**Background**

We supply components to machine builders, who fit them to robot wrists and pick-and-place slides. They ask us for a small three-jaw pneumatic parallel gripper that centres round parts, holding shafts from outside and bores from inside. Their mounts, fingers, fittings and switches already exist, so the gripper must accept them unchanged.

**Goals**

- Stroke: 6 mm on the diameter.
- Grip per jaw at 0.5 MPa, 20 mm above the finger seat: 47 N opening, 42 N closing.
- Payload: 0.5 kg, held by friction of 0.15 with a safety factor of at least 3.
- Rate: 120 cycles a minute, repeating the grip position within 0.05 mm.
- Mass: at most 160 g.
- Size: at most 48 mm long; within a 50 mm circle when shut and 56 mm when open.
- Volume: 2,000 a year, at a making cost of at most €60.

**Constraints**

- Supply: filtered, unoiled air at 0.2 to 0.7 MPa, through M5 fittings with 4 mm of thread and 8 mm across flats.
- Surroundings: dry indoor machines, minus 10 to 60 °C.
- Mount: a 26 mm spigot up to 1.5 mm high, and three M4 screws on a 34 mm circle, fitted from behind or from the front. Two 3 mm pins lie opposite each other on the same circle, each 30° from a rear screw.
- Fingers: two M3 screws 8 mm apart, a 2 mm cross key midway between them, and cheeks that straddle a 6 h9 seat and reach 2.5 mm down.
- Position sensing: two 4 mm round magnetic switches, bought separately, must fit within the outline.
- Ports must arrive closed against dirt and open without tools.

**Design reasoning**

### What a finger 20 mm out asks for

The grip is rated 20 mm above the seat, so every newton also tilts the jaw. The highest grip I expect is 94 N a jaw, with fresh grease at 0.7 MPa. From there to the middle of the jaw's foot is 29.5 mm, which makes 94 × 0.0295 = 2.8 N·m. That moment sizes the guides, and its friction takes much of the cylinder's force.

The payload is easier. Three jaws at 42 N with friction 0.15 hold 18.9 N, against 4.9 N for 0.5 kg.

### One push for three jaws

Three small radial cylinders would drive the jaws directly. To push about 100 N each, twice the grip to cover friction in the guides, they need bores of about 16 mm at 0.5 MPa, which a 50 mm circle can hold. But nothing links them, so the part would not be centred without extra gearing, and three bores with three sets of seals work against €60.

I use one axial piston and a three-armed wedge. All jaws then move together. The 25 mm bore has 491 mm², giving 245 N forward at 0.5 MPa. The 7.96 mm rod leaves 441 mm² and 221 N for the return.

### A hook that pushes and pulls

Each arm ends in a sloping T-head inside a matching slot in the jaw. Its outer face pushes the jaw out, and its inner faces pull on two lips to bring it in. A return spring would take force from one direction, and both directions must grip.

The slope is 35° to the axis. A piston stroke of 4.5 mm moves each hook 4.5 × tan 35° = 3.15 mm outward, and its play leaves the jaw 3.0 mm. Without friction each jaw would get 245 / 3 / 0.70 = 117 N. With run-in grease at friction 0.16, I estimate 51 N opening and 48 N closing at the finger, still to be tested.

A 45° slope would save 1.3 mm of length. With the same friction it passes on only tan 44° / tan 54° = 0.70 of the force. Recovering that takes a bore of 25 / √0.70 = 30 mm, or 15 mm in radius. The bolt holes on the 34 mm circle reach in to 17 − 2.25 = 14.75 mm, so the bore would break into them.

Wedge and jaws are 420 stainless, hardened because they rub under load. At 0.7 MPa the push normal to each hook is 344 / 3 / sin 35° = 200 N. With the jaws open the contact is about 13.1 mm², so the pressure is 15 MPa, or 46 MPa if one jaw takes everything.

The hooks are milled to size before hardening and not ground, which saves a difficult operation. The price is 0.12 mm of play. Air pressure takes it up to the same side at every grip.

### Jaws that slide in the body itself

Ball guides would cut friction but add three precision assemblies to a €60 product. Instead the jaw's T-foot slides directly in a hard-anodised slot. The foot is 12 mm wide and the neck 5.98 mm, which also gives the 6 h9 finger seat. It stands 3 mm above the front face, enough for the fingers' cheeks.

Slots are cut 0.03 mm over for the coating, leaving 0.03 mm of play. The foot runs 3 mm further inward than the finger seat, so about 13 mm stays guided when open. On 4.2 mm of shoulder width the 2.8 N·m then gives 2,800 / (4.2 × 13² / 6) = 24 MPa at the ends.

The rod is guided on two 1.65 mm lands, one on each side of its seal. If one jaw stalls alone at 0.7 MPa, the side force is at most 344 / 0.70 = 491 N. Shared over both lands that is 491 / (3.3 × 7.96) = 19 MPa. That holds with the jaws shut, when the hook's normal crosses the axis near the middle of this guide. With the jaws open it crosses about 1 mm ahead of the guide, so the front land carries more than the whole force, 491 / (1.65 × 7.96) = 37 MPa or more, and needs a test.

### Closing the cylinder without losing the mount

The machine's spigot needs the rear 1.5 mm of the body. A screwed rear flange would compete with the mounting holes, so the cap slides in and a 26 × 1.2 mm circlip holds it. At 0.7 MPa the cap carries 532 × 0.7 = 372 N, about 8 MPa on the groove's wall. A rib stops the cap from the other side, with 0.25 mm of play so that the circlip can spring home.

The piston stops on the cap when shut. When open, a nitrile ring meets the dividing wall. It sits 1.2 mm deep in the piston and stands 0.3 mm proud as a cushion. Only 1 mm deep, it would stop the jaws at 5.7 mm until it yields, and 0.2 MPa may not squash it enough. The piston bolt's head sinks into a pocket in the cap, which saves length.

### Air, seals and switches

Rear air opens the jaws and front air shuts them. The rear airway enters an undercut that the piston seal never runs over in use. The front one meets a drilling in the cylinder's end wall.

Four nitrile O-rings seal piston, rod, cap and piston bolt; nitrile and lithium grease suit the temperature range. Grease applied at assembly serves the unoiled air supply.

The magnet ring sits behind the piston seal. Two keyhole grooves hold the switches, each between a jaw slot and a bolt pocket, with walls of about 1.2 and 1.6 mm. There is no wiring inside. Tubes, check valves and an outside valve with throttles complete the supply.

### Making two thousand

The body is 6061-T6; in steel, at nearly three times the density, it alone would pass 160 g. It is sawn from an extrusion that already has the switch grooves, since cutting two undercut grooves in each body would cost time. It is turned from both ends, milled and hard anodised. Die casting would need a costly tool and would still leave all the fits to machine.

Piston and cap are turned 6061-T6. The wedge is turned in one piece with its rod, then milled, hardened and ground on the rod. Jaws are milled from flat bar, hardened and ground where they slide. The cover is laser-cut 304 sheet and the bumper is die-cut. The port plugs are moulded LDPE, with ribs that grip the thread and a tab to pull.

### Putting it together

1. Grease the body and fold in the rod seal.
2. Start the three jaws in their slots, standing out.
3. Lower the wedge from the front to 9 mm above its place. Its 5.8 mm arms pass the jaw slots, which set their angle.
4. Push each jaw in until it meets its arm's tip, then press the wedge home. The heads enter the hooks and draw the jaws in.
5. Fit magnet, seals and bumper to the piston, slide it onto the rod from behind and bolt it at 1 N·m.
6. Fit cap, circlip, cover and port plugs.

For service, open both hand vents first, since trapped air could throw the cap out. The circlip and one bolt then release the piston and three of the four seals. The rod seal needs the wedge out.

### Check against the brief

- **Stroke, 6 mm:** not yet shown. At nominal sizes it is 2 × (4.5 × tan 35° − 0.12 / cos 35°) = 6.0 mm with the bumper unsquashed. That leaves nothing to spare for tolerances, so these must be added up and the stroke tested at 0.2 MPa, where the bumper yields least. If it falls short, the bumper must sink deeper.
- **Grip, 47 and 42 N:** to be tested; estimates are 51 and 48 N.
- **Payload:** to be tested with the grip; at the rated 42 N the factor is 3.9. At 0.2 MPa that grip falls to at most 42 × 0.2 / 0.5 = 17 N and the factor to 1.5, which misses the 3 required. Doubling the force takes a bore of 25 × √2 = 35 mm, which would break into the bolt holes. The buyer must therefore accept either 0.4 MPa as the least pressure for the full payload, or a smaller payload below it.
- **120 cycles a minute:** to be tested. At 60 mm/s the two strokes take 0.15 s of the 0.5 s available.
- **Repeat within 0.05 mm:** to be tested.
- **Mass:** 146 g by estimate, against at most 160 g; the first gripper is to be weighed.
- **Size:** met; 41 mm long (limit 48), 44 mm across the jaw corners shut (limit 50) and 50 mm open (limit 56).
- **Mount, fingers and fittings:** met. The 34 mm circle has three M4 threads, three 4.5 mm through holes, and a 3 mm pin hole and slot, each 30° from a thread. Each jaw has M3 threads 8 mm apart, a 2 mm cross groove and 3 mm of height for the 2.5 mm cheeks. The ports have 4.8 mm of thread and 10 mm spot faces. The cap's boss is 1.3 mm high, which leaves 0.2 mm to a spigot of the full 1.5 mm; a 1.5 mm boss would just touch it, with no clearance for tolerances.
- **Switches:** they fit within the outline, reaching 17.2 + 2 = 19.2 mm from the axis against the body's 20.75 mm or more; switching through the wall is to be tested.
- **Pressure and temperature range:** to be tested at both ends.
- **Ports closed, opened by hand:** closed; the pull is to be tested by hand. The plug's head lies 0.2 to 0.4 mm below the surface and gives fingers little hold, so it carries a tab that stands 19.8 + 5 − 21 = 3.8 mm clear of the body, still within the 50 mm circle.
- **€60:** not costed; this must be done for 2,000 a year before release. Plain guides, unground hooks, the extruded grooves and the circlip serve it.

The gripper alone loses its grip with the air, and a falling part could hurt someone. The fitting instructions therefore require a pilot-operated check valve near the gripper in each air line, with a hand vent, and an outside valve that stays as switched when air or power fails. How long this holds the grip must be tested.

These weak spots stay open. The jaw slots have no wipers, so a run in a dry indoor machine must show whether dust makes them necessary. The jaw's pulling lips thin toward the top of the foot and need a load test; if they bend, they must be thickened. The rear port's thread leaves only 0.8 mm to a bolt hole. If that wall leaks or bulges with a fitting tightened, the port must turn away from the hole.

### Still open

A grip that outlasts the air supply is not yet shown, and this holds up the release. The test must find how long the seals and check valves keep enough pressure for the payload. The valves belong to the supply, so the model that follows doesn't have them.

design.py (build123d, millimetres) builds the pieces and their assembly, and ends with product, the parts list, where each made piece names the folder of its shop programs. Its other words: bodies: what moves as one, the first standing still; joins: how the copies of a body hold; joints: a tree, each at 0 in the pose drawn; loose: taken away before the rest moves; stops: copies that meet at the end of a range; loops: pins that close a linkage; cables: drawn only; order: each copy with the way it comes from, and how far; show: about six seconds of the product at work; stands: false if it is held, hung or bolted down; mounted: what a wall, door or bench holds; along: threaded on before the wire is fixed; part_of: the larger machine; yearly: how many are made in a year; spec: the ratings, loads, sizes and flows of such a product; aside: pushed off its place meanwhile; drives: what moves each axis; tools: tool points with their payload.

FILE: design.py
"""Three-jaw pneumatic parallel gripper, 25 mm bore, 6 mm stroke on the diameter, 0.2 to 0.7 MPa.

Air behind the piston drives a three-armed wedge forward, and its T-heads push the jaws out.
Air on the rod side draws it back, and the same heads pull the jaws in by their lips.
Heights run along the body's axis from the rear face; angles are seen from the front, from jaw 1.
"""
import math

from build123d import *


# Body, outside
BODY_D = 42
BODY_L = 38
NOSE_D = 41.5
STEP_Z = 27.8
STEP_L = (BODY_D - NOSE_D) / 2
NOSE_CHAMFER = 1.2
REAR_CHAMFER = 0.5
EDGE = 0.3  # lead-in and edge break
BLEND = 0.2  # round the floors of bolt pockets and spot faces
COAT_ROOM = 0.03  # what the hard anodising takes off a hole or slot
JAW_ANGLES = (0, 120, 240)
POCKET_ANGLES = (60, 180, 300)

# Mounting faces: M4 on a 34 mm circle from either end, 26 H9 recess, 3 H9 pin hole and slot
BOLT_R = 17
BOLT_HOLE_D = 4.5
BOLT_HOLE_MOUTH = 5.3
POCKET_W = 8
POCKET_Z = 29
POCKET_FLARE = 2  # run of the edge break, on out of the body
MOUNT_THREAD = 4
MOUNT_DEPTH = 8  # one thread behind each jaw
RECESS_D = 26
PIN_D = 3 + COAT_ROOM
PIN_DEPTH = 3
PIN_ANGLE = 30  # the slot lies opposite
PIN_SLOT_L = 5
PIN_LEAD = 0.2

# Keyhole grooves for 4 mm round magnetic switches
SWITCH_ANGLES = (273.5, 326.5)
SWITCH_R = 17.2
SWITCH_D = 4.2
SWITCH_NECK = 2.7
SWITCH_FLARE_R = 19.8
SWITCH_MOUTH = 5.3
SWITCH_VEE = (225, 0.2)  # a fine vee runs along the second groove: its angle from the mouth, and depth

# Air ports as (angle, height): M5 x 0.8, for fittings with up to 4 of thread and 8 across flats
OPEN_PORT = (79, 7.5)
CLOSE_PORT = (37, 22)
PORT_THREAD = 5
PORT_DEPTH = 4.8
PORT_FLOOR = 6  # flat, to keep a wall to the cap's seat
SPOT_D = 10
SPOT_R = 19.8
AIRWAY_D = 1.5

# Circlip DIN 472 26 x 1.2
CIRCLIP_Z = 1.8
CIRCLIP_T = 1.2
CIRCLIP_SLOT = 1.3 + COAT_ROOM
CIRCLIP_GROOVE_D = 27.2
CIRCLIP_LUG = 4.7
CIRCLIP_B = 2.8
CIRCLIP_HOLE = 2
CIRCLIP_GAP = 5.3
CIRCLIP_TURN = 55

# Rear cap; the air holds it back against the circlip
CAP_D = RECESS_D - 0.06
CAP_Z = CIRCLIP_Z + CIRCLIP_T
CAP_T = 3.8
CAP_FACE_Z = CAP_Z + CAP_T
CAP_BOSS = (13, 1.3)  # diameter and height; leaves 0.2 to a spigot of 1.5
CAP_POCKET = (8.5, 2.7)  # in the cap's inner face, for the piston bolt's head
CAP_SEAL = (23.5, 1.5)  # bore and cord
CAP_GROOVE_D = CAP_SEAL[0]
CAP_SEAL_Z = 1.8  # from the face that bears on the circlip
CAP_EDGE = 0.2
CAP_NOSE = 0.25  # radial lead-in, on which the cap stops
CAP_PLAY = 0.25  # along the axis, so that the circlip always springs home

# Cylinder, from the rear: cap seat, a rib that stops the cap, an undercut that takes the opening airway, lead-in and bore
LEAD_RUN = 1 / math.tan(math.radians(30))  # length of a 30 degree lead-in for each mm of its depth
LEAD = 0.4  # depth of the lead-ins at the recess, the circlip groove's unloaded edge and the rod guide
CAP_SEAT_D = RECESS_D + COAT_ROOM
RIB_D = 25.6  # the piston seal passes it unsqueezed
RIB_Z = CAP_FACE_Z + CAP_PLAY - (CAP_NOSE - (CAP_D - RIB_D) / 2) * LEAD_RUN
CAP_SEAT_Z = RIB_Z - (CAP_SEAT_D - RIB_D) / 2 * LEAD_RUN
UNDERCUT_Z = (7.1, 8.9)  # as wide as the cap seat, so the piston seal stays clear of the airway's edge
BORE_D = 25
CYLINDER_D = BORE_D + COAT_ROOM
BORE_LEAD_RUN = 1 / math.tan(math.radians(20))
BORE_START_Z = UNDERCUT_Z[1] + (CAP_SEAT_D - CYLINDER_D) / 2 * BORE_LEAD_RUN
BORE_END_Z = 20

# Airways as (height, the radius at which they end). The closing one meets a drilling from the cylinder's end wall
OPEN_AIRWAY = (sum(UNDERCUT_Z) / 2, BORE_D / 2)
CLOSE_AIRWAY = (CLOSE_PORT[1], 10.5)
END_AIRWAY = (2.5, 3)  # diameter and depth

# Dividing wall: the rod runs on a land to each side of its seal
ROD_SEAL = (8, 1.5)  # bore and cord
ROD_HOLE_D = ROD_SEAL[0] + COAT_ROOM  # 8 H7 once anodised
ROD_GROOVE_D = 10.5
SEAL_GROOVE_W = 2  # for a 1.5 cord
CAVITY_D = 11
CAVITY_Z = 26
GUIDE_END_Z = CAVITY_Z - LEAD * LEAD_RUN
ROD_SEAL_Z = (BORE_END_Z + GUIDE_END_Z) / 2

# Jaw guides
JAW_W = 5.98  # 6 h9
GUIDE_PLAY = 0.03 + COAT_ROOM
SLOT_W = JAW_W + GUIDE_PLAY
TEE_W = 12.3
TEE_Z = 29
TEE_H = 5
RELIEF = 0.5
LIP_CHAMFER = 0.7  # clears the jaw's root fillet and the wheel's run-out beside it

# Jaw: finger seat 6 h9, two M3, cross groove 2 H9
JAW_R = 7  # inner end, shut
JAW_L = 14
JAW_H = 12
FOOT_W = 12
FOOT_H = TEE_H - GUIDE_PLAY
SOLE_Z = TEE_Z + GUIDE_PLAY / 2
TOE_L = 3  # the foot runs on under the cover
TOE_LEAD = 0.6
JAW_EDGE = 0.2
JAW_CORNER = 0.3
JAW_FILLET = 0.5
FINGER_THREAD = 3
FINGER_DEPTH = 6
FINGER_HOLES = (3, 11)
KEY_W = 2
KEY_DEPTH = 2

# Hook: sloping T-slot in the jaw, T-head on the wedge
HOOK_ANGLE = 35  # from the axis
HOOK_X = 4.2  # where the slot's floor meets the jaw's sole
HOOK_PLAY = 0.12  # both are finish-milled before hardening; the air takes it up, and the piston's stroke allows for it
HOOK_SLOT_W = 6.2
HOOK_MOUTH_W = 3.4
MOUTH_LEAD = (0.5, 1.2)  # across and along, where the web enters
LIP_T = 2.2
HEAD_W = 5.8
HEAD_T = 2.5
WEB_W = 3
FLUTE_W = 2.5  # the groove behind the head, in which a lip runs
STROKE = 4.5
JAW_STROKE = STROKE * math.tan(math.radians(HOOK_ANGLE))

# Wedge with its rod
WEDGE_Z = 26.3
WEDGE_H = 5.5  # stays 0.2 under the cover even with the bumper squashed flush
WEDGE_D = 23  # a jaw that butts on an arm's tip has its hook under the head, with 0.9 to spare
WEDGE_FILLET = 4.5
CAVITY_ARM_R = WEDGE_D / 2  # centre of the round end of each arm's pocket in the body
ROD_D = ROD_SEAL[0] - 0.04
ROD_L = 15
ROD_RELIEF = (7.5, 1)  # diameter and width of the grinding relief, which stays ahead of the guide
ROD_LEAD = (0.4, 1.1)  # radial and axial, for the seal
BOLT_THREAD = 4
BOLT_L = 8
BOLT_HEAD = (7, 4)  # ISO 4762: diameter and height
BOLT_SOCKET = (3, 2.2)  # across flats and depth
BOLT_DEPTH = 7

# Piston, from its rear stop face: the magnet lies behind the seal, under the bore's lead-in
PISTON_D = BORE_D - 0.1
PISTON_STOP = (12, 0.5)  # diameter and height
PISTON_RIM = 0.8  # behind the magnet
PISTON_LAND = 1.2  # ahead of the seal
PISTON_SEAL = (21.5, 2)
PISTON_GROOVE = (PISTON_SEAL[0], 2.6)  # root diameter and width
MAGNET = (24.4, 18, 2)  # outside, inside, width
MAGNET_SPLIT = 0.5
MAGNET_PLAY = 0.2
MAGNET_GROOVE_W = MAGNET[2] + MAGNET_PLAY
SOCKET_D = ROD_D + 0.04
BOLT_SEAT = (7.5, 1.7)  # counterbore and its depth
BOLT_CLEAR_D = 4.3
BOLT_SEAL = (4, 1)
BOLT_SEAL_SEAT = (6.4, 0.8)
BUMPER = (14, 9, 1.5)  # outside, inside, thickness
BUMPER_SINK = 1.2
BUMPER_GRIP = 0.4
PISTON_L = BORE_END_Z - STROKE - BUMPER[2] + BUMPER_SINK - CAP_FACE_Z
SOCKET_Z = WEDGE_Z - ROD_L - CAP_FACE_Z
MAGNET_Z = PISTON_STOP[1] + PISTON_RIM
PISTON_GROOVE_Z = PISTON_L - PISTON_LAND - PISTON_GROOVE[1]

# Cover and its screws, ISO 7046 M2 x 5
COVER_D = 22.9
COVER_T = 1.2
COVER_SEAT_D = COVER_D + 0.3
COVER_LEAD = 0.1
COVER_Z = BODY_L - COVER_T
NOTCH_W = 6.6
NOTCH_R = 6.5
NOTCH_FILLET = 0.4
SCREW_R = 9
SCREW_THREAD = 2
SCREW_L = 5
SCREW_DEPTH = 4.6
SCREW_HOLE_D = 2.5
SINK_D = 4.1
SCREW_HEAD = (3.6, 0.2)  # diameter (the standard allows 3.5 to 3.8) and rim
SCREW_CROSS = (2.1, 0.5, 1.1)  # span, width, depth
SCREW_TURN = 25
SCREW_Z = BODY_L - (SINK_D - SCREW_HEAD[0]) / 2 + SCREW_HEAD[1]

# Shipping plugs, pulled out before the air fittings go in
PLUG_HEAD = (5.8, 0.8)  # diameter and thickness
PLUG_L = 3.2
PLUG_SHANK_D = 4.1
PLUG_RIB = (2.4, 0.6)  # reach from the axis and radius
PLUG_BLEND = 0.4
PLUG_LEAD = 25  # degrees
PLUG_DRAFT = 3
PLUG_MOUTH = (3, 1.2)  # diameter and depth
PLUG_CORE = (2.2, 3.1)
PLUG_ROUND = 0.15
PLUG_TAB = (1.5, 5, 5)  # thickness, width and height; clear of the body, yet within a 50 mm circle

PITCH = {2: 0.4, 3: 0.5, 4: 0.7, 5: 0.8}  # ISO coarse threads
MOUTH = 0.2  # chamfer of a tapped hole
DRILL_POINT = 140
LOW = (Align.CENTER, Align.CENTER, Align.MIN)
HIGH = (Align.CENTER, Align.CENTER, Align.MAX)
SLOPE = math.radians(HOOK_ANGLE)

# The hook's faces, as distances along their common normal from each piece's origin
HOOK_FLOOR = HOOK_X * math.cos(SLOPE)
HOOK_ROOF = HOOK_FLOOR - HEAD_T - HOOK_PLAY
TOE_FACE = HOOK_ROOF - LIP_T
HEAD_FACE = HOOK_FLOOR + JAW_R * math.cos(SLOPE) + (SOLE_Z - WEDGE_Z) * math.sin(SLOPE) - HOOK_PLAY / 2
LIP_END = FOOT_H * math.cos(SLOPE) + TOE_L * math.sin(SLOPE)  # up the slope, from the jaw's origin


def polar(r, angle):
    return r * math.cos(math.radians(angle)), r * math.sin(math.radians(angle))


def tap_drill(thread, depth):
    """Diameter and full-diameter depth of the drilling under a blind thread."""
    return thread - PITCH[thread], depth + 2 * PITCH[thread]


def point_length(d):
    return d / 2 / math.tan(math.radians(DRILL_POINT / 2))


def tapped_hole(thread, depth, floor=None):
    """A blind tapped hole below z = 0, with its chamfer and a drill point or a flat floor."""
    core, drilled = tap_drill(thread, depth)
    drilled, tip = (floor, floor) if floor else (drilled, drilled + point_length(core))
    with BuildPart(mode=Mode.PRIVATE) as hole:
        with BuildSketch(Plane.XZ):
            Polygon((0, 0), (0, -tip), (core / 2, -drilled), (core / 2, -depth), (thread / 2, -depth),
                    (thread / 2, -MOUTH), (thread / 2 + MOUTH, 0), align=None)
        revolve(axis=Axis.Z)
    return hole.part


def port_plane(angle, z):
    """A port's spot face, its normal pointing out of the body."""
    return Plane((*polar(SPOT_R, angle), z), x_dir=(0, 0, 1), z_dir=(*polar(1, angle), 0))


def hook_plane(distance, angle=0):
    """A face of the hook: x runs down the slope, the normal points outward and forward."""
    down, out = (*polar(math.sin(SLOPE), angle), -math.cos(SLOPE)), Vector(*polar(math.cos(SLOPE), angle), math.sin(SLOPE))
    return Plane(out * distance, x_dir=down, z_dir=out)


def switch_groove_side():
    """One flank of a switch groove along +x, from its round bottom out past the body."""
    lip = math.sqrt(BODY_D**2 - SWITCH_MOUTH**2) / 2
    return [(SWITCH_R + math.sqrt(SWITCH_D**2 - SWITCH_NECK**2) / 2, SWITCH_NECK / 2), (SWITCH_FLARE_R, SWITCH_NECK / 2),
            (2 * lip - SWITCH_FLARE_R, SWITCH_MOUTH - SWITCH_NECK / 2)]


def pocket_flare():
    """Where a bolt pocket's wall turns out into its edge break."""
    return math.sqrt(NOSE_D**2 - POCKET_W**2) / 2 - EDGE


def bolt_pocket():
    """The room of one bolt pocket along +x, above its seat at z = 0."""
    with BuildPart(mode=Mode.PRIVATE) as pocket:
        with BuildSketch():
            with Locations((BOLT_R + POCKET_W / 2, 0)):
                SlotCenterToCenter(POCKET_W, POCKET_W)
            with Locations((pocket_flare(), 0)):
                wide = POCKET_W / 2 + POCKET_FLARE
                Polygon((0, -POCKET_W / 2), (POCKET_FLARE, -wide), (POCKET_FLARE, wide), (0, POCKET_W / 2), align=None)
        extrude(amount=BODY_L)
        fillet(pocket.edges().group_by(Axis.Z)[0], BLEND)
    return pocket.part


def spot_face():
    """The room of a port's spot face, above its floor at z = 0."""
    with BuildPart(mode=Mode.PRIVATE) as spot:
        Cylinder(SPOT_D / 2, BODY_D / 2 - SPOT_R + 1, align=LOW)
        fillet(spot.edges().group_by(Axis.Z)[0], BLEND)
    return spot.part


def hook_mouth_side():
    """One lip's edge as (up the slope, across), with its lead-in at the upper end."""
    across, along = MOUTH_LEAD
    return [(-TEE_H, HOOK_MOUTH_W / 2), (LIP_END - along, HOOK_MOUTH_W / 2), (LIP_END + along, HOOK_MOUTH_W / 2 + 2 * across)]


def make_body():
    with BuildPart() as body:
        # Barrel with the cap seat, circlip groove, cylinder, rod guide, wedge cavity and cover seat
        with BuildSketch(Plane.XZ):
            Polygon(
                (CAP_SEAT_D / 2 + LEAD, 0), (BODY_D / 2 - REAR_CHAMFER, 0), (BODY_D / 2, REAR_CHAMFER), (BODY_D / 2, STEP_Z - STEP_L),
                (NOSE_D / 2, STEP_Z), (NOSE_D / 2, BODY_L - NOSE_CHAMFER), (NOSE_D / 2 - NOSE_CHAMFER, BODY_L),
                (COVER_SEAT_D / 2 + COVER_LEAD, BODY_L), (COVER_SEAT_D / 2, BODY_L - COVER_LEAD), (COVER_SEAT_D / 2, COVER_Z),
                (CAVITY_D / 2, COVER_Z), (CAVITY_D / 2, CAVITY_Z),
                (ROD_HOLE_D / 2 + LEAD, CAVITY_Z), (ROD_HOLE_D / 2, GUIDE_END_Z), (ROD_HOLE_D / 2, BORE_END_Z), (CYLINDER_D / 2, BORE_END_Z),
                (CYLINDER_D / 2, BORE_START_Z), (CAP_SEAT_D / 2, UNDERCUT_Z[1]), (CAP_SEAT_D / 2, UNDERCUT_Z[0]), (RIB_D / 2, UNDERCUT_Z[0]),
                (RIB_D / 2, RIB_Z), (CAP_SEAT_D / 2, CAP_SEAT_Z), (CAP_SEAT_D / 2, LEAD * LEAD_RUN), align=None)
        revolve(axis=Axis.Z)
        with Locations((0, 0, CIRCLIP_Z)):
            Cylinder(CIRCLIP_GROOVE_D / 2, CIRCLIP_SLOT, align=LOW, mode=Mode.SUBTRACT)
        with Locations((0, 0, CIRCLIP_Z + CIRCLIP_SLOT)):
            Cone(CAP_SEAT_D / 2 + LEAD, CAP_SEAT_D / 2, LEAD * LEAD_RUN, align=LOW, mode=Mode.SUBTRACT)
        with Locations((0, 0, ROD_SEAL_Z)):
            Cylinder(ROD_GROOVE_D / 2, SEAL_GROOVE_W, mode=Mode.SUBTRACT)

        # Switch grooves, one with its fine vee, their front ends chamfered
        with BuildSketch():
            with PolarLocations(0, 2, SWITCH_ANGLES[0], SWITCH_ANGLES[1] - SWITCH_ANGLES[0], endpoint=True):
                flank = switch_groove_side()
                Polygon(*[(x, -y) for x, y in flank], *flank[::-1], align=None)
                with Locations((SWITCH_R, 0)):
                    Circle(SWITCH_D / 2)
            turn, depth = SWITCH_VEE
            with PolarLocations(SWITCH_R, 1, SWITCH_ANGLES[1]), PolarLocations(SWITCH_D / 2, 1, turn):
                Polygon((depth, 0), (-depth, 2 * depth), (-depth, -2 * depth), align=None)
        extrude(amount=BODY_L, mode=Mode.SUBTRACT)
        for angle in SWITCH_ANGLES:
            with Locations((*polar(SWITCH_R, angle), BODY_L)):
                Cone(SWITCH_D / 2 - EDGE, SWITCH_D / 2 + EDGE, 2 * EDGE, align=HIGH, mode=Mode.SUBTRACT)
            with BuildSketch(Plane((*polar(SWITCH_R, angle), BODY_L), x_dir=(*polar(1, angle + 90), 0), z_dir=(*polar(1, angle), 0))):
                Polygon((-SWITCH_NECK / 2 - EDGE, 0), (0, -SWITCH_NECK / 2 - EDGE), (SWITCH_NECK / 2 + EDGE, 0), align=None)
            extrude(amount=SWITCH_D, mode=Mode.SUBTRACT)

        # Jaw guides: neck with the relief under it, room for the wedge's arm, and the T
        with BuildSketch(Plane.XY.offset(TEE_Z - RELIEF)):
            with PolarLocations(BODY_D / 2, 3):
                Rectangle(BODY_D, SLOT_W)
        extrude(amount=BODY_L, mode=Mode.SUBTRACT)
        with BuildSketch(Plane.XY.offset(CAVITY_Z)):
            with PolarLocations(CAVITY_ARM_R / 2, 3):
                SlotCenterToCenter(CAVITY_ARM_R, SLOT_W)
        extrude(amount=TEE_Z - CAVITY_Z, mode=Mode.SUBTRACT)
        for angle in JAW_ANGLES:
            with BuildSketch(Plane((0, 0, TEE_Z), x_dir=(*polar(1, angle + 90), 0), z_dir=(*polar(1, angle), 0))):
                half = [(TEE_W / 2, 0), (TEE_W / 2, TEE_H), (SLOT_W / 2 + LIP_CHAMFER, TEE_H), (SLOT_W / 2, TEE_H + LIP_CHAMFER)]
                Polygon(*half, *[(-y, z) for y, z in half[::-1]], align=None)
            extrude(amount=BODY_D, mode=Mode.SUBTRACT)

        # Bolt pockets with broken edges, and their through holes
        with Locations((0, 0, POCKET_Z)), PolarLocations(0, 3, POCKET_ANGLES[0]):
            add(bolt_pocket(), mode=Mode.SUBTRACT)
        with BuildSketch(Plane.XY.offset(BODY_L)):
            with PolarLocations(BOLT_R + POCKET_W / 2, 3, POCKET_ANGLES[0]):
                SlotCenterToCenter(POCKET_W, POCKET_W + 2 * EDGE)
        extrude(amount=-2 * EDGE, taper=45, mode=Mode.SUBTRACT)
        for face in (Plane.XY.offset(POCKET_Z), Plane.XY.rotated((180, 0, 0))):
            with Locations(face), PolarLocations(BOLT_R, 3, POCKET_ANGLES[0]):
                Cone(BOLT_HOLE_D / 2, BOLT_HOLE_MOUTH / 2, (BOLT_HOLE_MOUTH - BOLT_HOLE_D) / 2, align=HIGH, mode=Mode.SUBTRACT)
        with PolarLocations(BOLT_R, 3, POCKET_ANGLES[0]):
            Cylinder(BOLT_HOLE_D / 2, POCKET_Z, align=LOW, mode=Mode.SUBTRACT)

        # Cover threads
        with Locations((0, 0, COVER_Z)), PolarLocations(SCREW_R, 3, POCKET_ANGLES[0]):
            add(tapped_hole(SCREW_THREAD, SCREW_DEPTH), mode=Mode.SUBTRACT)

        # Rear face: mounting threads, pin hole and pin slot
        with PolarLocations(BOLT_R, 3):
            add(tapped_hole(MOUNT_THREAD, MOUNT_DEPTH), rotation=(180, 0, 0), mode=Mode.SUBTRACT)
        with BuildSketch():
            with PolarLocations(BOLT_R, 1, PIN_ANGLE):
                Circle(PIN_D / 2)
            with PolarLocations(BOLT_R, 1, PIN_ANGLE + 180):
                SlotOverall(PIN_SLOT_L, PIN_D)
        extrude(amount=PIN_DEPTH, mode=Mode.SUBTRACT)
        chamfer(body.edges(Select.LAST).group_by(Axis.Z)[0], PIN_LEAD)

        # Ports: spot face, thread, and the airway into each end of the cylinder
        for (angle, z), (airway_z, airway_r) in ((OPEN_PORT, OPEN_AIRWAY), (CLOSE_PORT, CLOSE_AIRWAY)):
            with Locations(port_plane(angle, z)):
                add(spot_face(), mode=Mode.SUBTRACT)
                add(tapped_hole(PORT_THREAD, PORT_DEPTH, PORT_FLOOR), mode=Mode.SUBTRACT)
            with Locations(port_plane(angle, airway_z)):
                Cylinder(AIRWAY_D / 2, SPOT_R - airway_r, align=HIGH, mode=Mode.SUBTRACT)
        d, depth = END_AIRWAY
        with Locations((*polar(CLOSE_AIRWAY[1], CLOSE_PORT[0]), BORE_END_Z)):
            Cylinder(d / 2, depth, align=LOW, mode=Mode.SUBTRACT)
            with Locations((0, 0, depth)):
                Cone(d / 2, 0, point_length(d), align=LOW, mode=Mode.SUBTRACT)
    return body.part


def make_jaw():
    """Origin under the inner end of the finger seat, on the sole; +x points outward."""
    with BuildPart() as jaw:
        # T-foot and neck, with a fillet in each root
        with BuildSketch() as foot:
            with Locations(((JAW_L - TOE_L) / 2, 0)):
                Rectangle(JAW_L + TOE_L, FOOT_W)
            chamfer(foot.vertices().group_by(Axis.X)[0], TOE_LEAD)
        extrude(amount=FOOT_H)
        with BuildSketch(Plane.XY.offset(FOOT_H)) as neck:
            with Locations((JAW_L / 2, 0)):
                Rectangle(JAW_L, JAW_W)
            fillet(neck.vertices().group_by(Axis.X)[0], JAW_CORNER)
        extrude(amount=JAW_H - FOOT_H)
        shoulder = jaw.edges().filter_by_position(Axis.Z, FOOT_H, FOOT_H)
        fillet([edge for edge in shoulder if -TOE_L / 2 < edge.center().X < JAW_L - 1 and abs(edge.center().Y) < FOOT_W / 2 - 1], JAW_FILLET)

        # Finger seat: two pads with a cross groove between them; pads, outer end and foot have broken edges
        with Locations((JAW_L / 2, 0, JAW_H)):
            Box(KEY_W, FOOT_W, KEY_DEPTH, align=HIGH, mode=Mode.SUBTRACT)
        flanks = [edge for edge in jaw.edges().filter_by(Axis.X) if abs(edge.center().Y) > FOOT_W / 2 - 1]
        chamfer({*jaw.edges().group_by(Axis.Z)[-1], *jaw.edges().group_by(Axis.X)[-1], *flanks}, JAW_EDGE)
        with Locations(*[(x, 0, JAW_H) for x in FINGER_HOLES]):
            add(tapped_hole(FINGER_THREAD, FINGER_DEPTH), mode=Mode.SUBTRACT)

        # Hook: bevelled toe, the flared mouth between the lips, and the room for the wedge's head
        with BuildSketch(hook_plane(TOE_FACE)):
            Rectangle(2 * JAW_L, 2 * FOOT_W)
        extrude(amount=-TOE_L, mode=Mode.SUBTRACT)
        with BuildSketch(hook_plane(TOE_FACE)):
            side = hook_mouth_side()
            Polygon(*[(-u, y) for u, y in side], *[(-u, -y) for u, y in side[::-1]], align=None)
        extrude(amount=LIP_T, mode=Mode.SUBTRACT)
        with BuildSketch(hook_plane(HOOK_ROOF)):
            Rectangle(2 * JAW_L, HOOK_SLOT_W)
        extrude(amount=HOOK_FLOOR - HOOK_ROOF, mode=Mode.SUBTRACT)
    return jaw.part


def make_wedge():
    """Origin on the axis, under the arms; the rod points to -z."""
    # Three arms on a hub, one piece with the rod
    with BuildPart() as wedge:
        with BuildSketch() as star:
            with PolarLocations(WEDGE_D / 2, 3):
                Rectangle(WEDGE_D, HEAD_W)
            fillet(star.vertices().sort_by_distance((0, 0, 0))[:3], WEDGE_FILLET)
            Circle(WEDGE_D / 2, mode=Mode.INTERSECT)
        extrude(amount=WEDGE_H)

        # On each arm the face that pushes, and two flutes that leave a T-head to pull
        for angle in JAW_ANGLES:
            with BuildSketch(hook_plane(HEAD_FACE, angle)):
                Rectangle(WEDGE_D, 2 * HEAD_W)
            extrude(amount=WEDGE_H, mode=Mode.SUBTRACT)
            with BuildSketch(hook_plane(HEAD_FACE - HEAD_T, angle)):
                with GridLocations(0, WEB_W + HEAD_W, 1, 2):
                    Rectangle(WEDGE_D, HEAD_W)
            extrude(amount=-FLUTE_W, mode=Mode.SUBTRACT)

        # Lead-in round the underside of each head, for the body's slot and the jaw's hook
        heel = (HEAD_FACE - HEAD_T) / math.cos(SLOPE)
        chamfer([edge for edge in wedge.edges().group_by(Axis.Z)[0] if min(Vector(v).length for v in edge.vertices()) > heel + EDGE], EDGE)

        # Rod, with a grinding relief, a lead-in for the seal and the piston bolt's thread
        with BuildSketch(Plane.XZ):
            Polygon((0, 0), (0, -ROD_L), (ROD_D / 2 - ROD_LEAD[0], -ROD_L), (ROD_D / 2, ROD_LEAD[1] - ROD_L), (ROD_D / 2, -ROD_RELIEF[1]),
                    (ROD_RELIEF[0] / 2, -ROD_RELIEF[1]), (ROD_RELIEF[0] / 2, 0), align=None)
        revolve(axis=Axis.Z)
        with Locations((0, 0, -ROD_L)):
            add(tapped_hole(BOLT_THREAD, BOLT_DEPTH), rotation=(180, 0, 0), mode=Mode.SUBTRACT)
    return wedge.part


def make_piston():
    """Origin on the face that stops on the cap."""
    # Stop, and skirt with the grooves of magnet and seal
    stop_r, rear, r = PISTON_STOP[0] / 2, PISTON_STOP[1], PISTON_D / 2
    with BuildPart() as piston:
        with BuildSketch(Plane.XZ):
            Polygon((0, 0), (stop_r, 0), (stop_r, rear), (r - EDGE, rear), (r, rear + EDGE), (r, PISTON_L - EDGE), (r - EDGE, PISTON_L), (0, PISTON_L), align=None)
            with Locations((PISTON_GROOVE[0] / 2, PISTON_GROOVE_Z)):
                Rectangle(r, PISTON_GROOVE[1], align=Align.MIN, mode=Mode.SUBTRACT)
            with Locations((MAGNET[1] / 2, MAGNET_Z)):
                Rectangle(r, MAGNET_GROOVE_W, align=Align.MIN, mode=Mode.SUBTRACT)
        revolve(axis=Axis.Z)

        # Bolt seat, bolt seal, socket for the rod and recess for the bumper
        floor = PISTON_L - BUMPER_SINK
        with BuildSketch(Plane.XZ):
            Polygon((0, 0), (BOLT_SEAT[0] / 2 + EDGE, 0), (BOLT_SEAT[0] / 2, EDGE), (BOLT_SEAT[0] / 2, BOLT_SEAT[1]), (BOLT_CLEAR_D / 2, BOLT_SEAT[1]),
                    (BOLT_CLEAR_D / 2, SOCKET_Z - BOLT_SEAL_SEAT[1]), (BOLT_SEAL_SEAT[0] / 2, SOCKET_Z - BOLT_SEAL_SEAT[1]),
                    (BOLT_SEAL_SEAT[0] / 2, SOCKET_Z), (SOCKET_D / 2, SOCKET_Z), (SOCKET_D / 2, floor - EDGE), (SOCKET_D / 2 + EDGE, floor),
                    (BUMPER[0] / 2, floor), (BUMPER[0] / 2, PISTON_L - EDGE), (BUMPER[0] / 2 + EDGE, PISTON_L), (0, PISTON_L), align=None)
        revolve(axis=Axis.Z, mode=Mode.SUBTRACT)
    return piston.part


def make_rear_cap():
    """Origin on the face that bears on the circlip; the boss points to -z."""
    boss_r, boss_h, r = CAP_BOSS[0] / 2, CAP_BOSS[1], CAP_D / 2
    pocket_r, floor = CAP_POCKET[0] / 2, CAP_T - CAP_POCKET[1]
    with BuildPart() as cap:
        with BuildSketch(Plane.XZ):
            Polygon((0, -boss_h), (boss_r - EDGE, -boss_h), (boss_r, EDGE - boss_h), (boss_r, 0), (r - CAP_EDGE, 0), (r, CAP_EDGE),
                    (r, CAP_T - CAP_NOSE * LEAD_RUN), (r - CAP_NOSE, CAP_T),
                    (pocket_r + EDGE, CAP_T), (pocket_r, CAP_T - EDGE), (pocket_r, floor), (0, floor), align=None)
            with Locations((CAP_GROOVE_D / 2, CAP_SEAL_Z)):
                Rectangle(r, SEAL_GROOVE_W, align=(Align.MIN, Align.CENTER), mode=Mode.SUBTRACT)
        revolve(axis=Axis.Z)
    return cap.part


def make_cover():
    with BuildPart() as cover:
        with BuildSketch():
            Circle(COVER_D / 2)
            with PolarLocations(NOTCH_R + COVER_D / 2, 3):
                RectangleRounded(COVER_D, NOTCH_W, NOTCH_FILLET, mode=Mode.SUBTRACT)
        extrude(amount=COVER_T)
        with Locations((0, 0, COVER_T)), PolarLocations(SCREW_R, 3, POCKET_ANGLES[0]):
            CounterSinkHole(SCREW_HOLE_D / 2, SINK_D / 2, counter_sink_angle=90)
    return cover.part


def make_bumper():
    # Cushions the end of the opening stroke
    with BuildPart() as bumper:
        with BuildSketch():
            Circle((BUMPER[0] + BUMPER_GRIP) / 2)
            Circle(BUMPER[1] / 2, mode=Mode.SUBTRACT)
        extrude(amount=BUMPER[2])
    return bumper.part


def make_port_plug():
    """Origin under the head. The shank passes the crests of the M5 thread, and they bite into its four ribs."""
    head_r, top, shank_r, draft = PLUG_HEAD[0] / 2, PLUG_HEAD[1], PLUG_SHANK_D / 2, math.tan(math.radians(PLUG_DRAFT))
    mouth_r, step, core_r, floor = PLUG_MOUTH[0] / 2, top - PLUG_MOUTH[1], PLUG_CORE[0] / 2, top - PLUG_CORE[1]
    reach, rib_r = PLUG_RIB
    with BuildPart() as plug:
        # Shank with round ribs, blended into it and led in by a cone
        with BuildSketch() as shank:
            Circle(shank_r)
            with PolarLocations(reach - rib_r, 4):
                Circle(rib_r)
            fillet(shank.vertices(), PLUG_BLEND)
        extrude(amount=-PLUG_L)
        with Locations((0, 0, -PLUG_L)):
            Cone(shank_r - EDGE, shank_r - EDGE + PLUG_L * math.tan(math.radians(PLUG_LEAD)), PLUG_L, align=LOW, mode=Mode.INTERSECT)

        # Head, with a blend that sits in the thread's chamfer
        with BuildSketch(Plane.XZ) as half:
            Polygon((0, top), (0, -top), (shank_r - EDGE, -top), (reach + PLUG_ROUND, 0), (head_r, 0), (head_r - draft * top, top), align=None)
            fillet(half.vertices().group_by(Axis.Y)[-1].sort_by(Axis.X)[-1], PLUG_ROUND)
        revolve(axis=Axis.Z)

        # Stepped core
        with BuildSketch(Plane.XZ) as core:
            Polygon((0, top), (0, floor), (core_r - draft * (step - floor), floor), (core_r, step), (mouth_r - draft * PLUG_MOUTH[1], step), (mouth_r, top), align=None)
            fillet([v for v in core.vertices() if v.X > 0 and v.Y < 0], PLUG_ROUND)
        revolve(axis=Axis.Z, mode=Mode.SUBTRACT)
        fillet(plug.faces().sort_by(Axis.Z)[-1].inner_wires()[0].edges(), PLUG_ROUND)

        # Pull tab, beside the core's mouth
        thickness, width, height = PLUG_TAB
        with BuildSketch():
            with Locations((mouth_r + 2 * PLUG_ROUND, 0)):
                Rectangle(thickness, width, align=(Align.MIN, Align.CENTER))
        extrude(amount=height, taper=PLUG_DRAFT)
    return plug.part


def make_magnet():
    # Split, and sprung over the skirt into its groove; it works the switches through the wall
    with BuildPart() as magnet:
        with BuildSketch():
            Circle(MAGNET[0] / 2)
            Circle(MAGNET[1] / 2, mode=Mode.SUBTRACT)
            Rectangle(MAGNET[0], MAGNET_SPLIT, align=(Align.MIN, Align.CENTER), mode=Mode.SUBTRACT)
        extrude(amount=MAGNET[2])
    return magnet.part


def make_o_ring(bore, cord):
    with BuildPart() as ring:
        Torus((bore + cord) / 2, cord / 2)
    return ring.part


def make_circlip():
    outer = CIRCLIP_GROOVE_D / 2
    reach, across = outer - CIRCLIP_LUG + CIRCLIP_HOLE, CIRCLIP_GAP / 2 + CIRCLIP_HOLE
    turn = math.asin(across / reach)
    with BuildPart() as ring:
        with BuildSketch() as flat:
            Circle(outer + CIRCLIP_B)
            with Locations((0, -0.2 * CIRCLIP_B)):
                Circle(outer - 0.8 * CIRCLIP_B, mode=Mode.SUBTRACT)  # off centre: the ring thins toward its lugs
            with Locations(Rot(0, 0, math.degrees(turn))), Locations((-CIRCLIP_GAP / 4, -outer)):
                Rectangle(2 * CIRCLIP_HOLE + CIRCLIP_GAP / 2, 2 * CIRCLIP_LUG)
            mirror(about=Plane.YZ)
            Circle(outer, mode=Mode.INTERSECT)
            Rectangle(CIRCLIP_GAP, 2 * outer, align=(Align.CENTER, Align.MAX), mode=Mode.SUBTRACT)
            fillet(flat.vertices(), 0.2 * CIRCLIP_B)
            with Locations(*[(side * across, -reach * math.cos(turn)) for side in (-1, 1)]):
                Circle(CIRCLIP_HOLE / 2, mode=Mode.SUBTRACT)
        extrude(amount=CIRCLIP_T)
    return ring.part


def make_piston_bolt():
    # Set with thread locker at 1 N m: four times the piston's pull, and 155 MPa under the rod's end
    with BuildPart() as bolt:
        Cylinder(BOLT_HEAD[0] / 2, BOLT_HEAD[1], align=LOW)
        Cylinder(BOLT_THREAD / 2, BOLT_L, align=HIGH)
        chamfer([bolt.edges().sort_by(Axis.Z)[end] for end in (0, -1)], BOLT_THREAD / 10)
        with BuildSketch(Plane.XY.offset(BOLT_HEAD[1])):
            RegularPolygon(BOLT_SOCKET[0] / 2, 6, major_radius=False)
        extrude(amount=-BOLT_SOCKET[1], mode=Mode.SUBTRACT)
    return bolt.part


def make_cover_screw():
    """Origin on top of the head. Set with thread locker."""
    head_r, rim, r = SCREW_HEAD[0] / 2, SCREW_HEAD[1], SCREW_THREAD / 2
    span, width, depth = SCREW_CROSS
    with BuildPart() as screw:
        with BuildSketch(Plane.XZ):
            Polygon((0, 0), (0, -SCREW_L), (r - rim, -SCREW_L), (r, rim - SCREW_L), (r, r - head_r - rim), (head_r, -rim), (head_r, 0), align=None)
        revolve(axis=Axis.Z)
        for plane in (Plane.XZ, Plane.YZ):
            with BuildSketch(plane):
                Polygon((-span / 2, 0), (-width / 2, -depth), (width / 2, -depth), (span / 2, 0), align=None)
            extrude(amount=width / 2, both=True, mode=Mode.SUBTRACT)
        Cone(width / 4, span / 3, depth, align=HIGH, mode=Mode.SUBTRACT)
    return screw.part


ROLL = 270 - SWITCH_ANGLES[0]
LYING = Location(Plane((BODY_L / 2, 0, math.sqrt(BODY_D**2 - SWITCH_MOUTH**2) / 2), x_dir=(0, -polar(1, ROLL)[0], polar(1, ROLL)[1]), z_dir=(-1, 0, 0)))


def on_axis(z):
    return LYING * Pos(0, 0, z)


def point(r, angle, z):
    return [round(v, 3) for v in (LYING * Pos(*polar(r, angle), z)).position]


def way(r, angle, z):
    return [round(v, 5) for v in (LYING * Pos(*polar(r, angle), z)).position - LYING.position]


if __name__ == "__main__":
    jaw, screw, plug = make_jaw(), make_cover_screw(), make_port_plug()
    assembly = Compound(children=[
        LYING * make_body(),  # Body-1
        *[LYING * Rot(0, 0, angle) * Pos(JAW_R, 0, SOLE_Z) * jaw for angle in JAW_ANGLES],  # Jaw
        on_axis(WEDGE_Z) * make_wedge(),  # Wedge-1
        on_axis(CAP_FACE_Z) * make_piston(),  # Piston-1
        on_axis(CAP_FACE_Z + PISTON_GROOVE_Z + PISTON_GROOVE[1] / 2) * make_o_ring(*PISTON_SEAL),  # Piston seal-1
        on_axis(CAP_FACE_Z + MAGNET_Z + MAGNET_PLAY / 2) * make_magnet(),  # Magnet ring-1
        on_axis(CAP_FACE_Z + PISTON_L - BUMPER_SINK) * make_bumper(),  # Bumper-1
        on_axis(CAP_FACE_Z + SOCKET_Z - BOLT_SEAL_SEAT[1] / 2) * make_o_ring(*BOLT_SEAL),  # Bolt seal-1
        on_axis(CAP_FACE_Z + BOLT_SEAT[1]) * Rot(180, 0, 0) * make_piston_bolt(),  # Piston bolt-1
        on_axis(ROD_SEAL_Z) * make_o_ring(*ROD_SEAL),  # Rod seal-1
        on_axis(CAP_Z) * make_rear_cap(),  # Rear cap-1
        on_axis(CAP_Z + CAP_SEAL_Z) * make_o_ring(*CAP_SEAL),  # Cap seal-1
        on_axis(CIRCLIP_Z) * Rot(0, 0, CIRCLIP_TURN) * make_circlip(),  # Circlip-1
        on_axis(COVER_Z) * make_cover(),  # Cover-1
        *[LYING * Pos(*polar(SCREW_R, angle), SCREW_Z) * Rot(0, 0, SCREW_TURN) * screw for angle in POCKET_ANGLES],  # Cover screw
        *[LYING * Location(port_plane(*port)) * plug for port in (OPEN_PORT, CLOSE_PORT)],  # Port plug
    ])

FORWARD, REARWARD = way(0, 0, 1), way(0, 0, -1)
PISTON_AREA = math.pi * BORE_D**2 / 4
RING_AREA = PISTON_AREA - math.pi * ROD_D**2 / 4
RATED_MPA, MOST_MPA = 0.5, 0.7
# The rated pressure gives 245 N forward and 221 N back, of which the seals take 12. At the fingers, 20 mm out, run-in grease
# (friction 0.16 on hooks and guides) leaves 51 N a jaw opening and 48 N closing; fresh grease (0.1) gives 66 N and 61 N.
GRIP_N = 47  # the opening rating; 42 closing
MOST_GRIP_N = 94  # fresh grease at the pressure limit
FINGER_L = 20
JAWS_OUT = WEDGE_D / 2 - JAW_R  # where a jaw butts on the tip of its arm
JAW_TOP = TEE_Z + JAW_H
JAWS = list(enumerate(JAW_ANGLES, 1))
PORTS = list(enumerate((OPEN_PORT, CLOSE_PORT), 1))

product = {
    "name": "Three-jaw pneumatic parallel gripper, 25 mm bore",
    "yearly": 2000,
    "pieces": {
        "Body": {"folder": "body", "material": "aluminium 6061-T6", "finish": "silver anodised aluminium"},
        "Jaw": {"folder": "jaw", "material": "stainless steel 420", "finish": "grey steel"},
        "Wedge": {"folder": "wedge", "material": "stainless steel 420", "finish": "stainless steel"},
        "Piston": {"folder": "piston", "material": "aluminium 6061-T6", "finish": "aluminium"},
        "Rear cap": {"folder": "rear_cap", "material": "aluminium 6061-T6", "finish": "aluminium"},
        "Cover": {"folder": "cover", "material": "stainless steel 304", "finish": "stainless steel"},
        "Bumper": {"folder": "bumper", "material": "rubber NBR", "finish": "black rubber"},
        "Port plug": {"folder": "port_plug", "material": "LDPE", "finish": "#3d8fe8 plastic"},
        "Piston seal": {"bought": "ORING %gx%g" % PISTON_SEAL, "material": "rubber NBR"},
        "Rod seal": {"bought": "ORING %gx%g" % ROD_SEAL, "material": "rubber NBR"},
        "Cap seal": {"bought": "ORING %gx%g" % CAP_SEAL, "material": "rubber NBR"},
        "Bolt seal": {"bought": "ORING %gx%g" % BOLT_SEAL, "material": "rubber NBR"},
        "Magnet ring": {"bought": "rubber-bonded ferrite magnet ring %g x %g x %g, split, magnetised along" % MAGNET, "material": "rubber NBR", "finish": "#4a3c34 rubber", "grams": 1.6},
        "Circlip": {"bought": "bore circlip DIN 472 26 x 1.2, groove 27.2 x 1.3", "material": "spring steel", "finish": "#7d6a4f steel", "grams": 1.6},
        "Piston bolt": {"bought": f"ISO4762 M{BOLT_THREAD}x{BOLT_L}", "finish": "stainless steel"},
        "Cover screw": {"bought": f"countersunk screw ISO 7046 M{SCREW_THREAD} x {SCREW_L}, cross recess, stainless", "material": "stainless steel", "finish": "stainless steel", "grams": 0.14,
                        "threads": [{"male": True, "d": SCREW_THREAD, "pitch": PITCH[SCREW_THREAD], "from": [0, 0, -1], "to": [0, 0, -SCREW_L]}]},
    },
    "bodies": {
        "body": ["Body-1"],
        "piston": ["Piston-1", "Wedge-1", "Piston bolt-1", "Piston seal-1", "Bolt seal-1", "Magnet ring-1", "Bumper-1"],
        **{f"jaw {n}": [f"Jaw-{n}"] for n, _ in JAWS},
        **{f"plug {n}": [f"Port plug-{n}"] for n, _ in PORTS},
    },
    "joins": [["Bumper-1", "Piston-1", "press"], ["Circlip-1", "Body-1", "snap"]],
    "joints": [
        {"name": "piston", "type": "slide", "on": "body", "moves": "piston", "at": point(0, 0, ROD_SEAL_Z), "axis": FORWARD, "range": [0, STROKE]},
        *[{"name": f"jaw {n}", "type": "slide", "on": "body", "moves": f"jaw {n}", "at": point(JAW_R + JAW_L / 2, angle, TEE_Z + TEE_H / 2),
           "axis": way(1, angle, 0), "range": [0, JAW_STROKE]} for n, angle in JAWS],
        # The plugs stick in the threads' crests by their ribs, and are pulled out before use
        *[{"name": f"plug {n}", "type": "slide", "on": "body", "moves": f"plug {n}", "at": point(SPOT_R, *port), "axis": way(1, port[0], 0),
           "range": [0, 2 * PLUG_L], "loose": True} for n, port in PORTS],
    ],
    "loops": [{"between": [f"jaw {n}", "piston"], "type": "slot", "at": point(JAW_R + HOOK_X - TEE_H / 2 * math.tan(SLOPE) - HEAD_T / 2 / math.cos(SLOPE), angle, TEE_Z + TEE_H / 2),
               "axis": way(1, angle + 90, 0), "along": way(-math.sin(SLOPE), angle, math.cos(SLOPE))} for n, angle in JAWS],
    "stops": [{"joint": "piston", "at": 0, "between": ["Piston-1", "Rear cap-1"]}, {"joint": "piston", "at": STROKE, "between": ["Bumper-1", "Body-1"]}],
    # Rated by the weaker, closing stroke; throttles outside set the speed
    "drives": [{"joint": "piston", "by": ["Body-1", "Piston-1"], "rated": round(RING_AREA * RATED_MPA), "peak": round(RING_AREA * MOST_MPA), "speed": 60, "brake": False}],
    # The user's three fingers share the payload; it is listed on one jaw
    "tools": [{"on": "Jaw-1", "at": point(0, 0, JAW_TOP + FINGER_L), "payload_kg": 0.5}],
    # Supply: filtered air, 0.2 to 0.7 MPa, from an outside 5/2 valve through 4 mm tube, which also serves as the stop circuit.
    # The valve stays as switched when air or power fails; each line has a pilot-operated check valve with a hand vent near the gripper.
    # The rear port opens the jaws and the front port shuts them. There is no electric part; 24 V switches for the two grooves are sold apart.
    "cables": [],
    "order": [
        # Greased for life as it is put together, with NLGI 2 lithium grease that suits nitrile: 0.3 g on the bore, its lead-ins, the rod and
        # the four O-rings, and 0.3 g on the hooks and jaw guides. The air needs no oil.
        {"put": ["Body-1"]},
        {"put": ["Rod seal-1"], "from": FORWARD, "travel": 20},
        *[{"put": [f"Jaw-{n}"], "from": way(1, angle, 0), "travel": 20} for n, angle in JAWS],
        # The wedge is lowered to 9 above its place, where the guide and seal hold its rod and the slots clock its arms. Each jaw is pushed in
        # until it butts on its arm's tip. The wedge is then pressed home: its heads enter the hooks and draw the free jaws in over the last 6.4.
        {"put": ["Wedge-1"], "from": FORWARD, "travel": 30, "aside": {f"Jaw-{n}": way(JAWS_OUT, angle, 0) for n, angle in JAWS}},
        {"group": "piston", "steps": [
            {"put": ["Piston-1"]},
            {"put": ["Magnet ring-1"], "from": REARWARD, "travel": 10},
            {"put": ["Piston seal-1"], "from": FORWARD, "travel": 10},
            {"put": ["Bolt seal-1"], "from": FORWARD, "travel": 10},
            {"put": ["Bumper-1"], "from": FORWARD, "travel": 10},
        ]},
        {"put": ["@piston"], "from": REARWARD, "travel": 25},
        {"put": ["Piston bolt-1"], "from": REARWARD, "travel": 25},
        {"group": "cap", "steps": [{"put": ["Rear cap-1"]}, {"put": ["Cap seal-1"], "from": FORWARD, "travel": 10}]},
        {"put": ["@cap"], "from": REARWARD, "travel": 12},
        {"put": ["Circlip-1"], "from": REARWARD, "travel": 8},
        {"put": ["Cover-1"], "from": FORWARD, "travel": 10},
        {"put": [f"Cover screw-{n}" for n, _ in JAWS], "from": FORWARD, "travel": 12},
        *[{"put": [f"Port plug-{n}"], "from": way(1, port[0], 0), "travel": 8} for n, port in PORTS],
    ],
    "show": [{"move": {"piston": to}, "seconds": seconds} for seconds in (1.5, 1, 0.5) for to in (STROKE, 0)],
    "stands": False,
    "mounted": ["Body-1"],
    "part_of": "robot arm",
    "spec": {
        "size": [JAW_TOP, BODY_D, BODY_D / 2 + SPOT_R + PLUG_TAB[2]],  # as shipped, with a plug's tab on top
        "grams": 146,
        "mates": [["Body-1", f"PCD {2 * BOLT_R}"], ["Body-1", f"M{MOUNT_THREAD}"], ["Body-1", f"M{PORT_THREAD}"], ["Jaw-1", f"M{FINGER_THREAD}"]],
        # Opening: the sum of the three jaws' forces is listed on one
        "work": [{"drive": "piston", "by": "fluid", "out": "jaw 1", "travel": JAW_STROKE, "newtons": 3 * GRIP_N, "rated": round(PISTON_AREA * RATED_MPA)}],
        "loads": [{"in": "Body-1", "bar": 10 * MOST_MPA}, *[{"joint": f"jaw {n}", "newtons": MOST_GRIP_N} for n, _ in JAWS],
                  {"on": "Jaw-1", "newtons": MOST_GRIP_N, "way": way(-1, 0, 0), "at": point(JAW_R + JAW_L / 2, 0, JAW_TOP + FINGER_L)}],
        "flows": [
            {"of": "air", "bar": 10 * MOST_MPA, "in": point(SPOT_R - PORT_DEPTH, *OPEN_PORT), "out": point((PISTON_STOP[0] + PISTON_D) / 4, 0, CAP_FACE_Z + PISTON_STOP[1] / 2), "bore": 1},
            {"of": "air", "bar": 10 * MOST_MPA, "in": point(SPOT_R - PORT_DEPTH, *CLOSE_PORT), "out": point(CLOSE_AIRWAY[1], 0, BORE_END_Z - STROKE / 2), "bore": 1},
        ],
    },
}
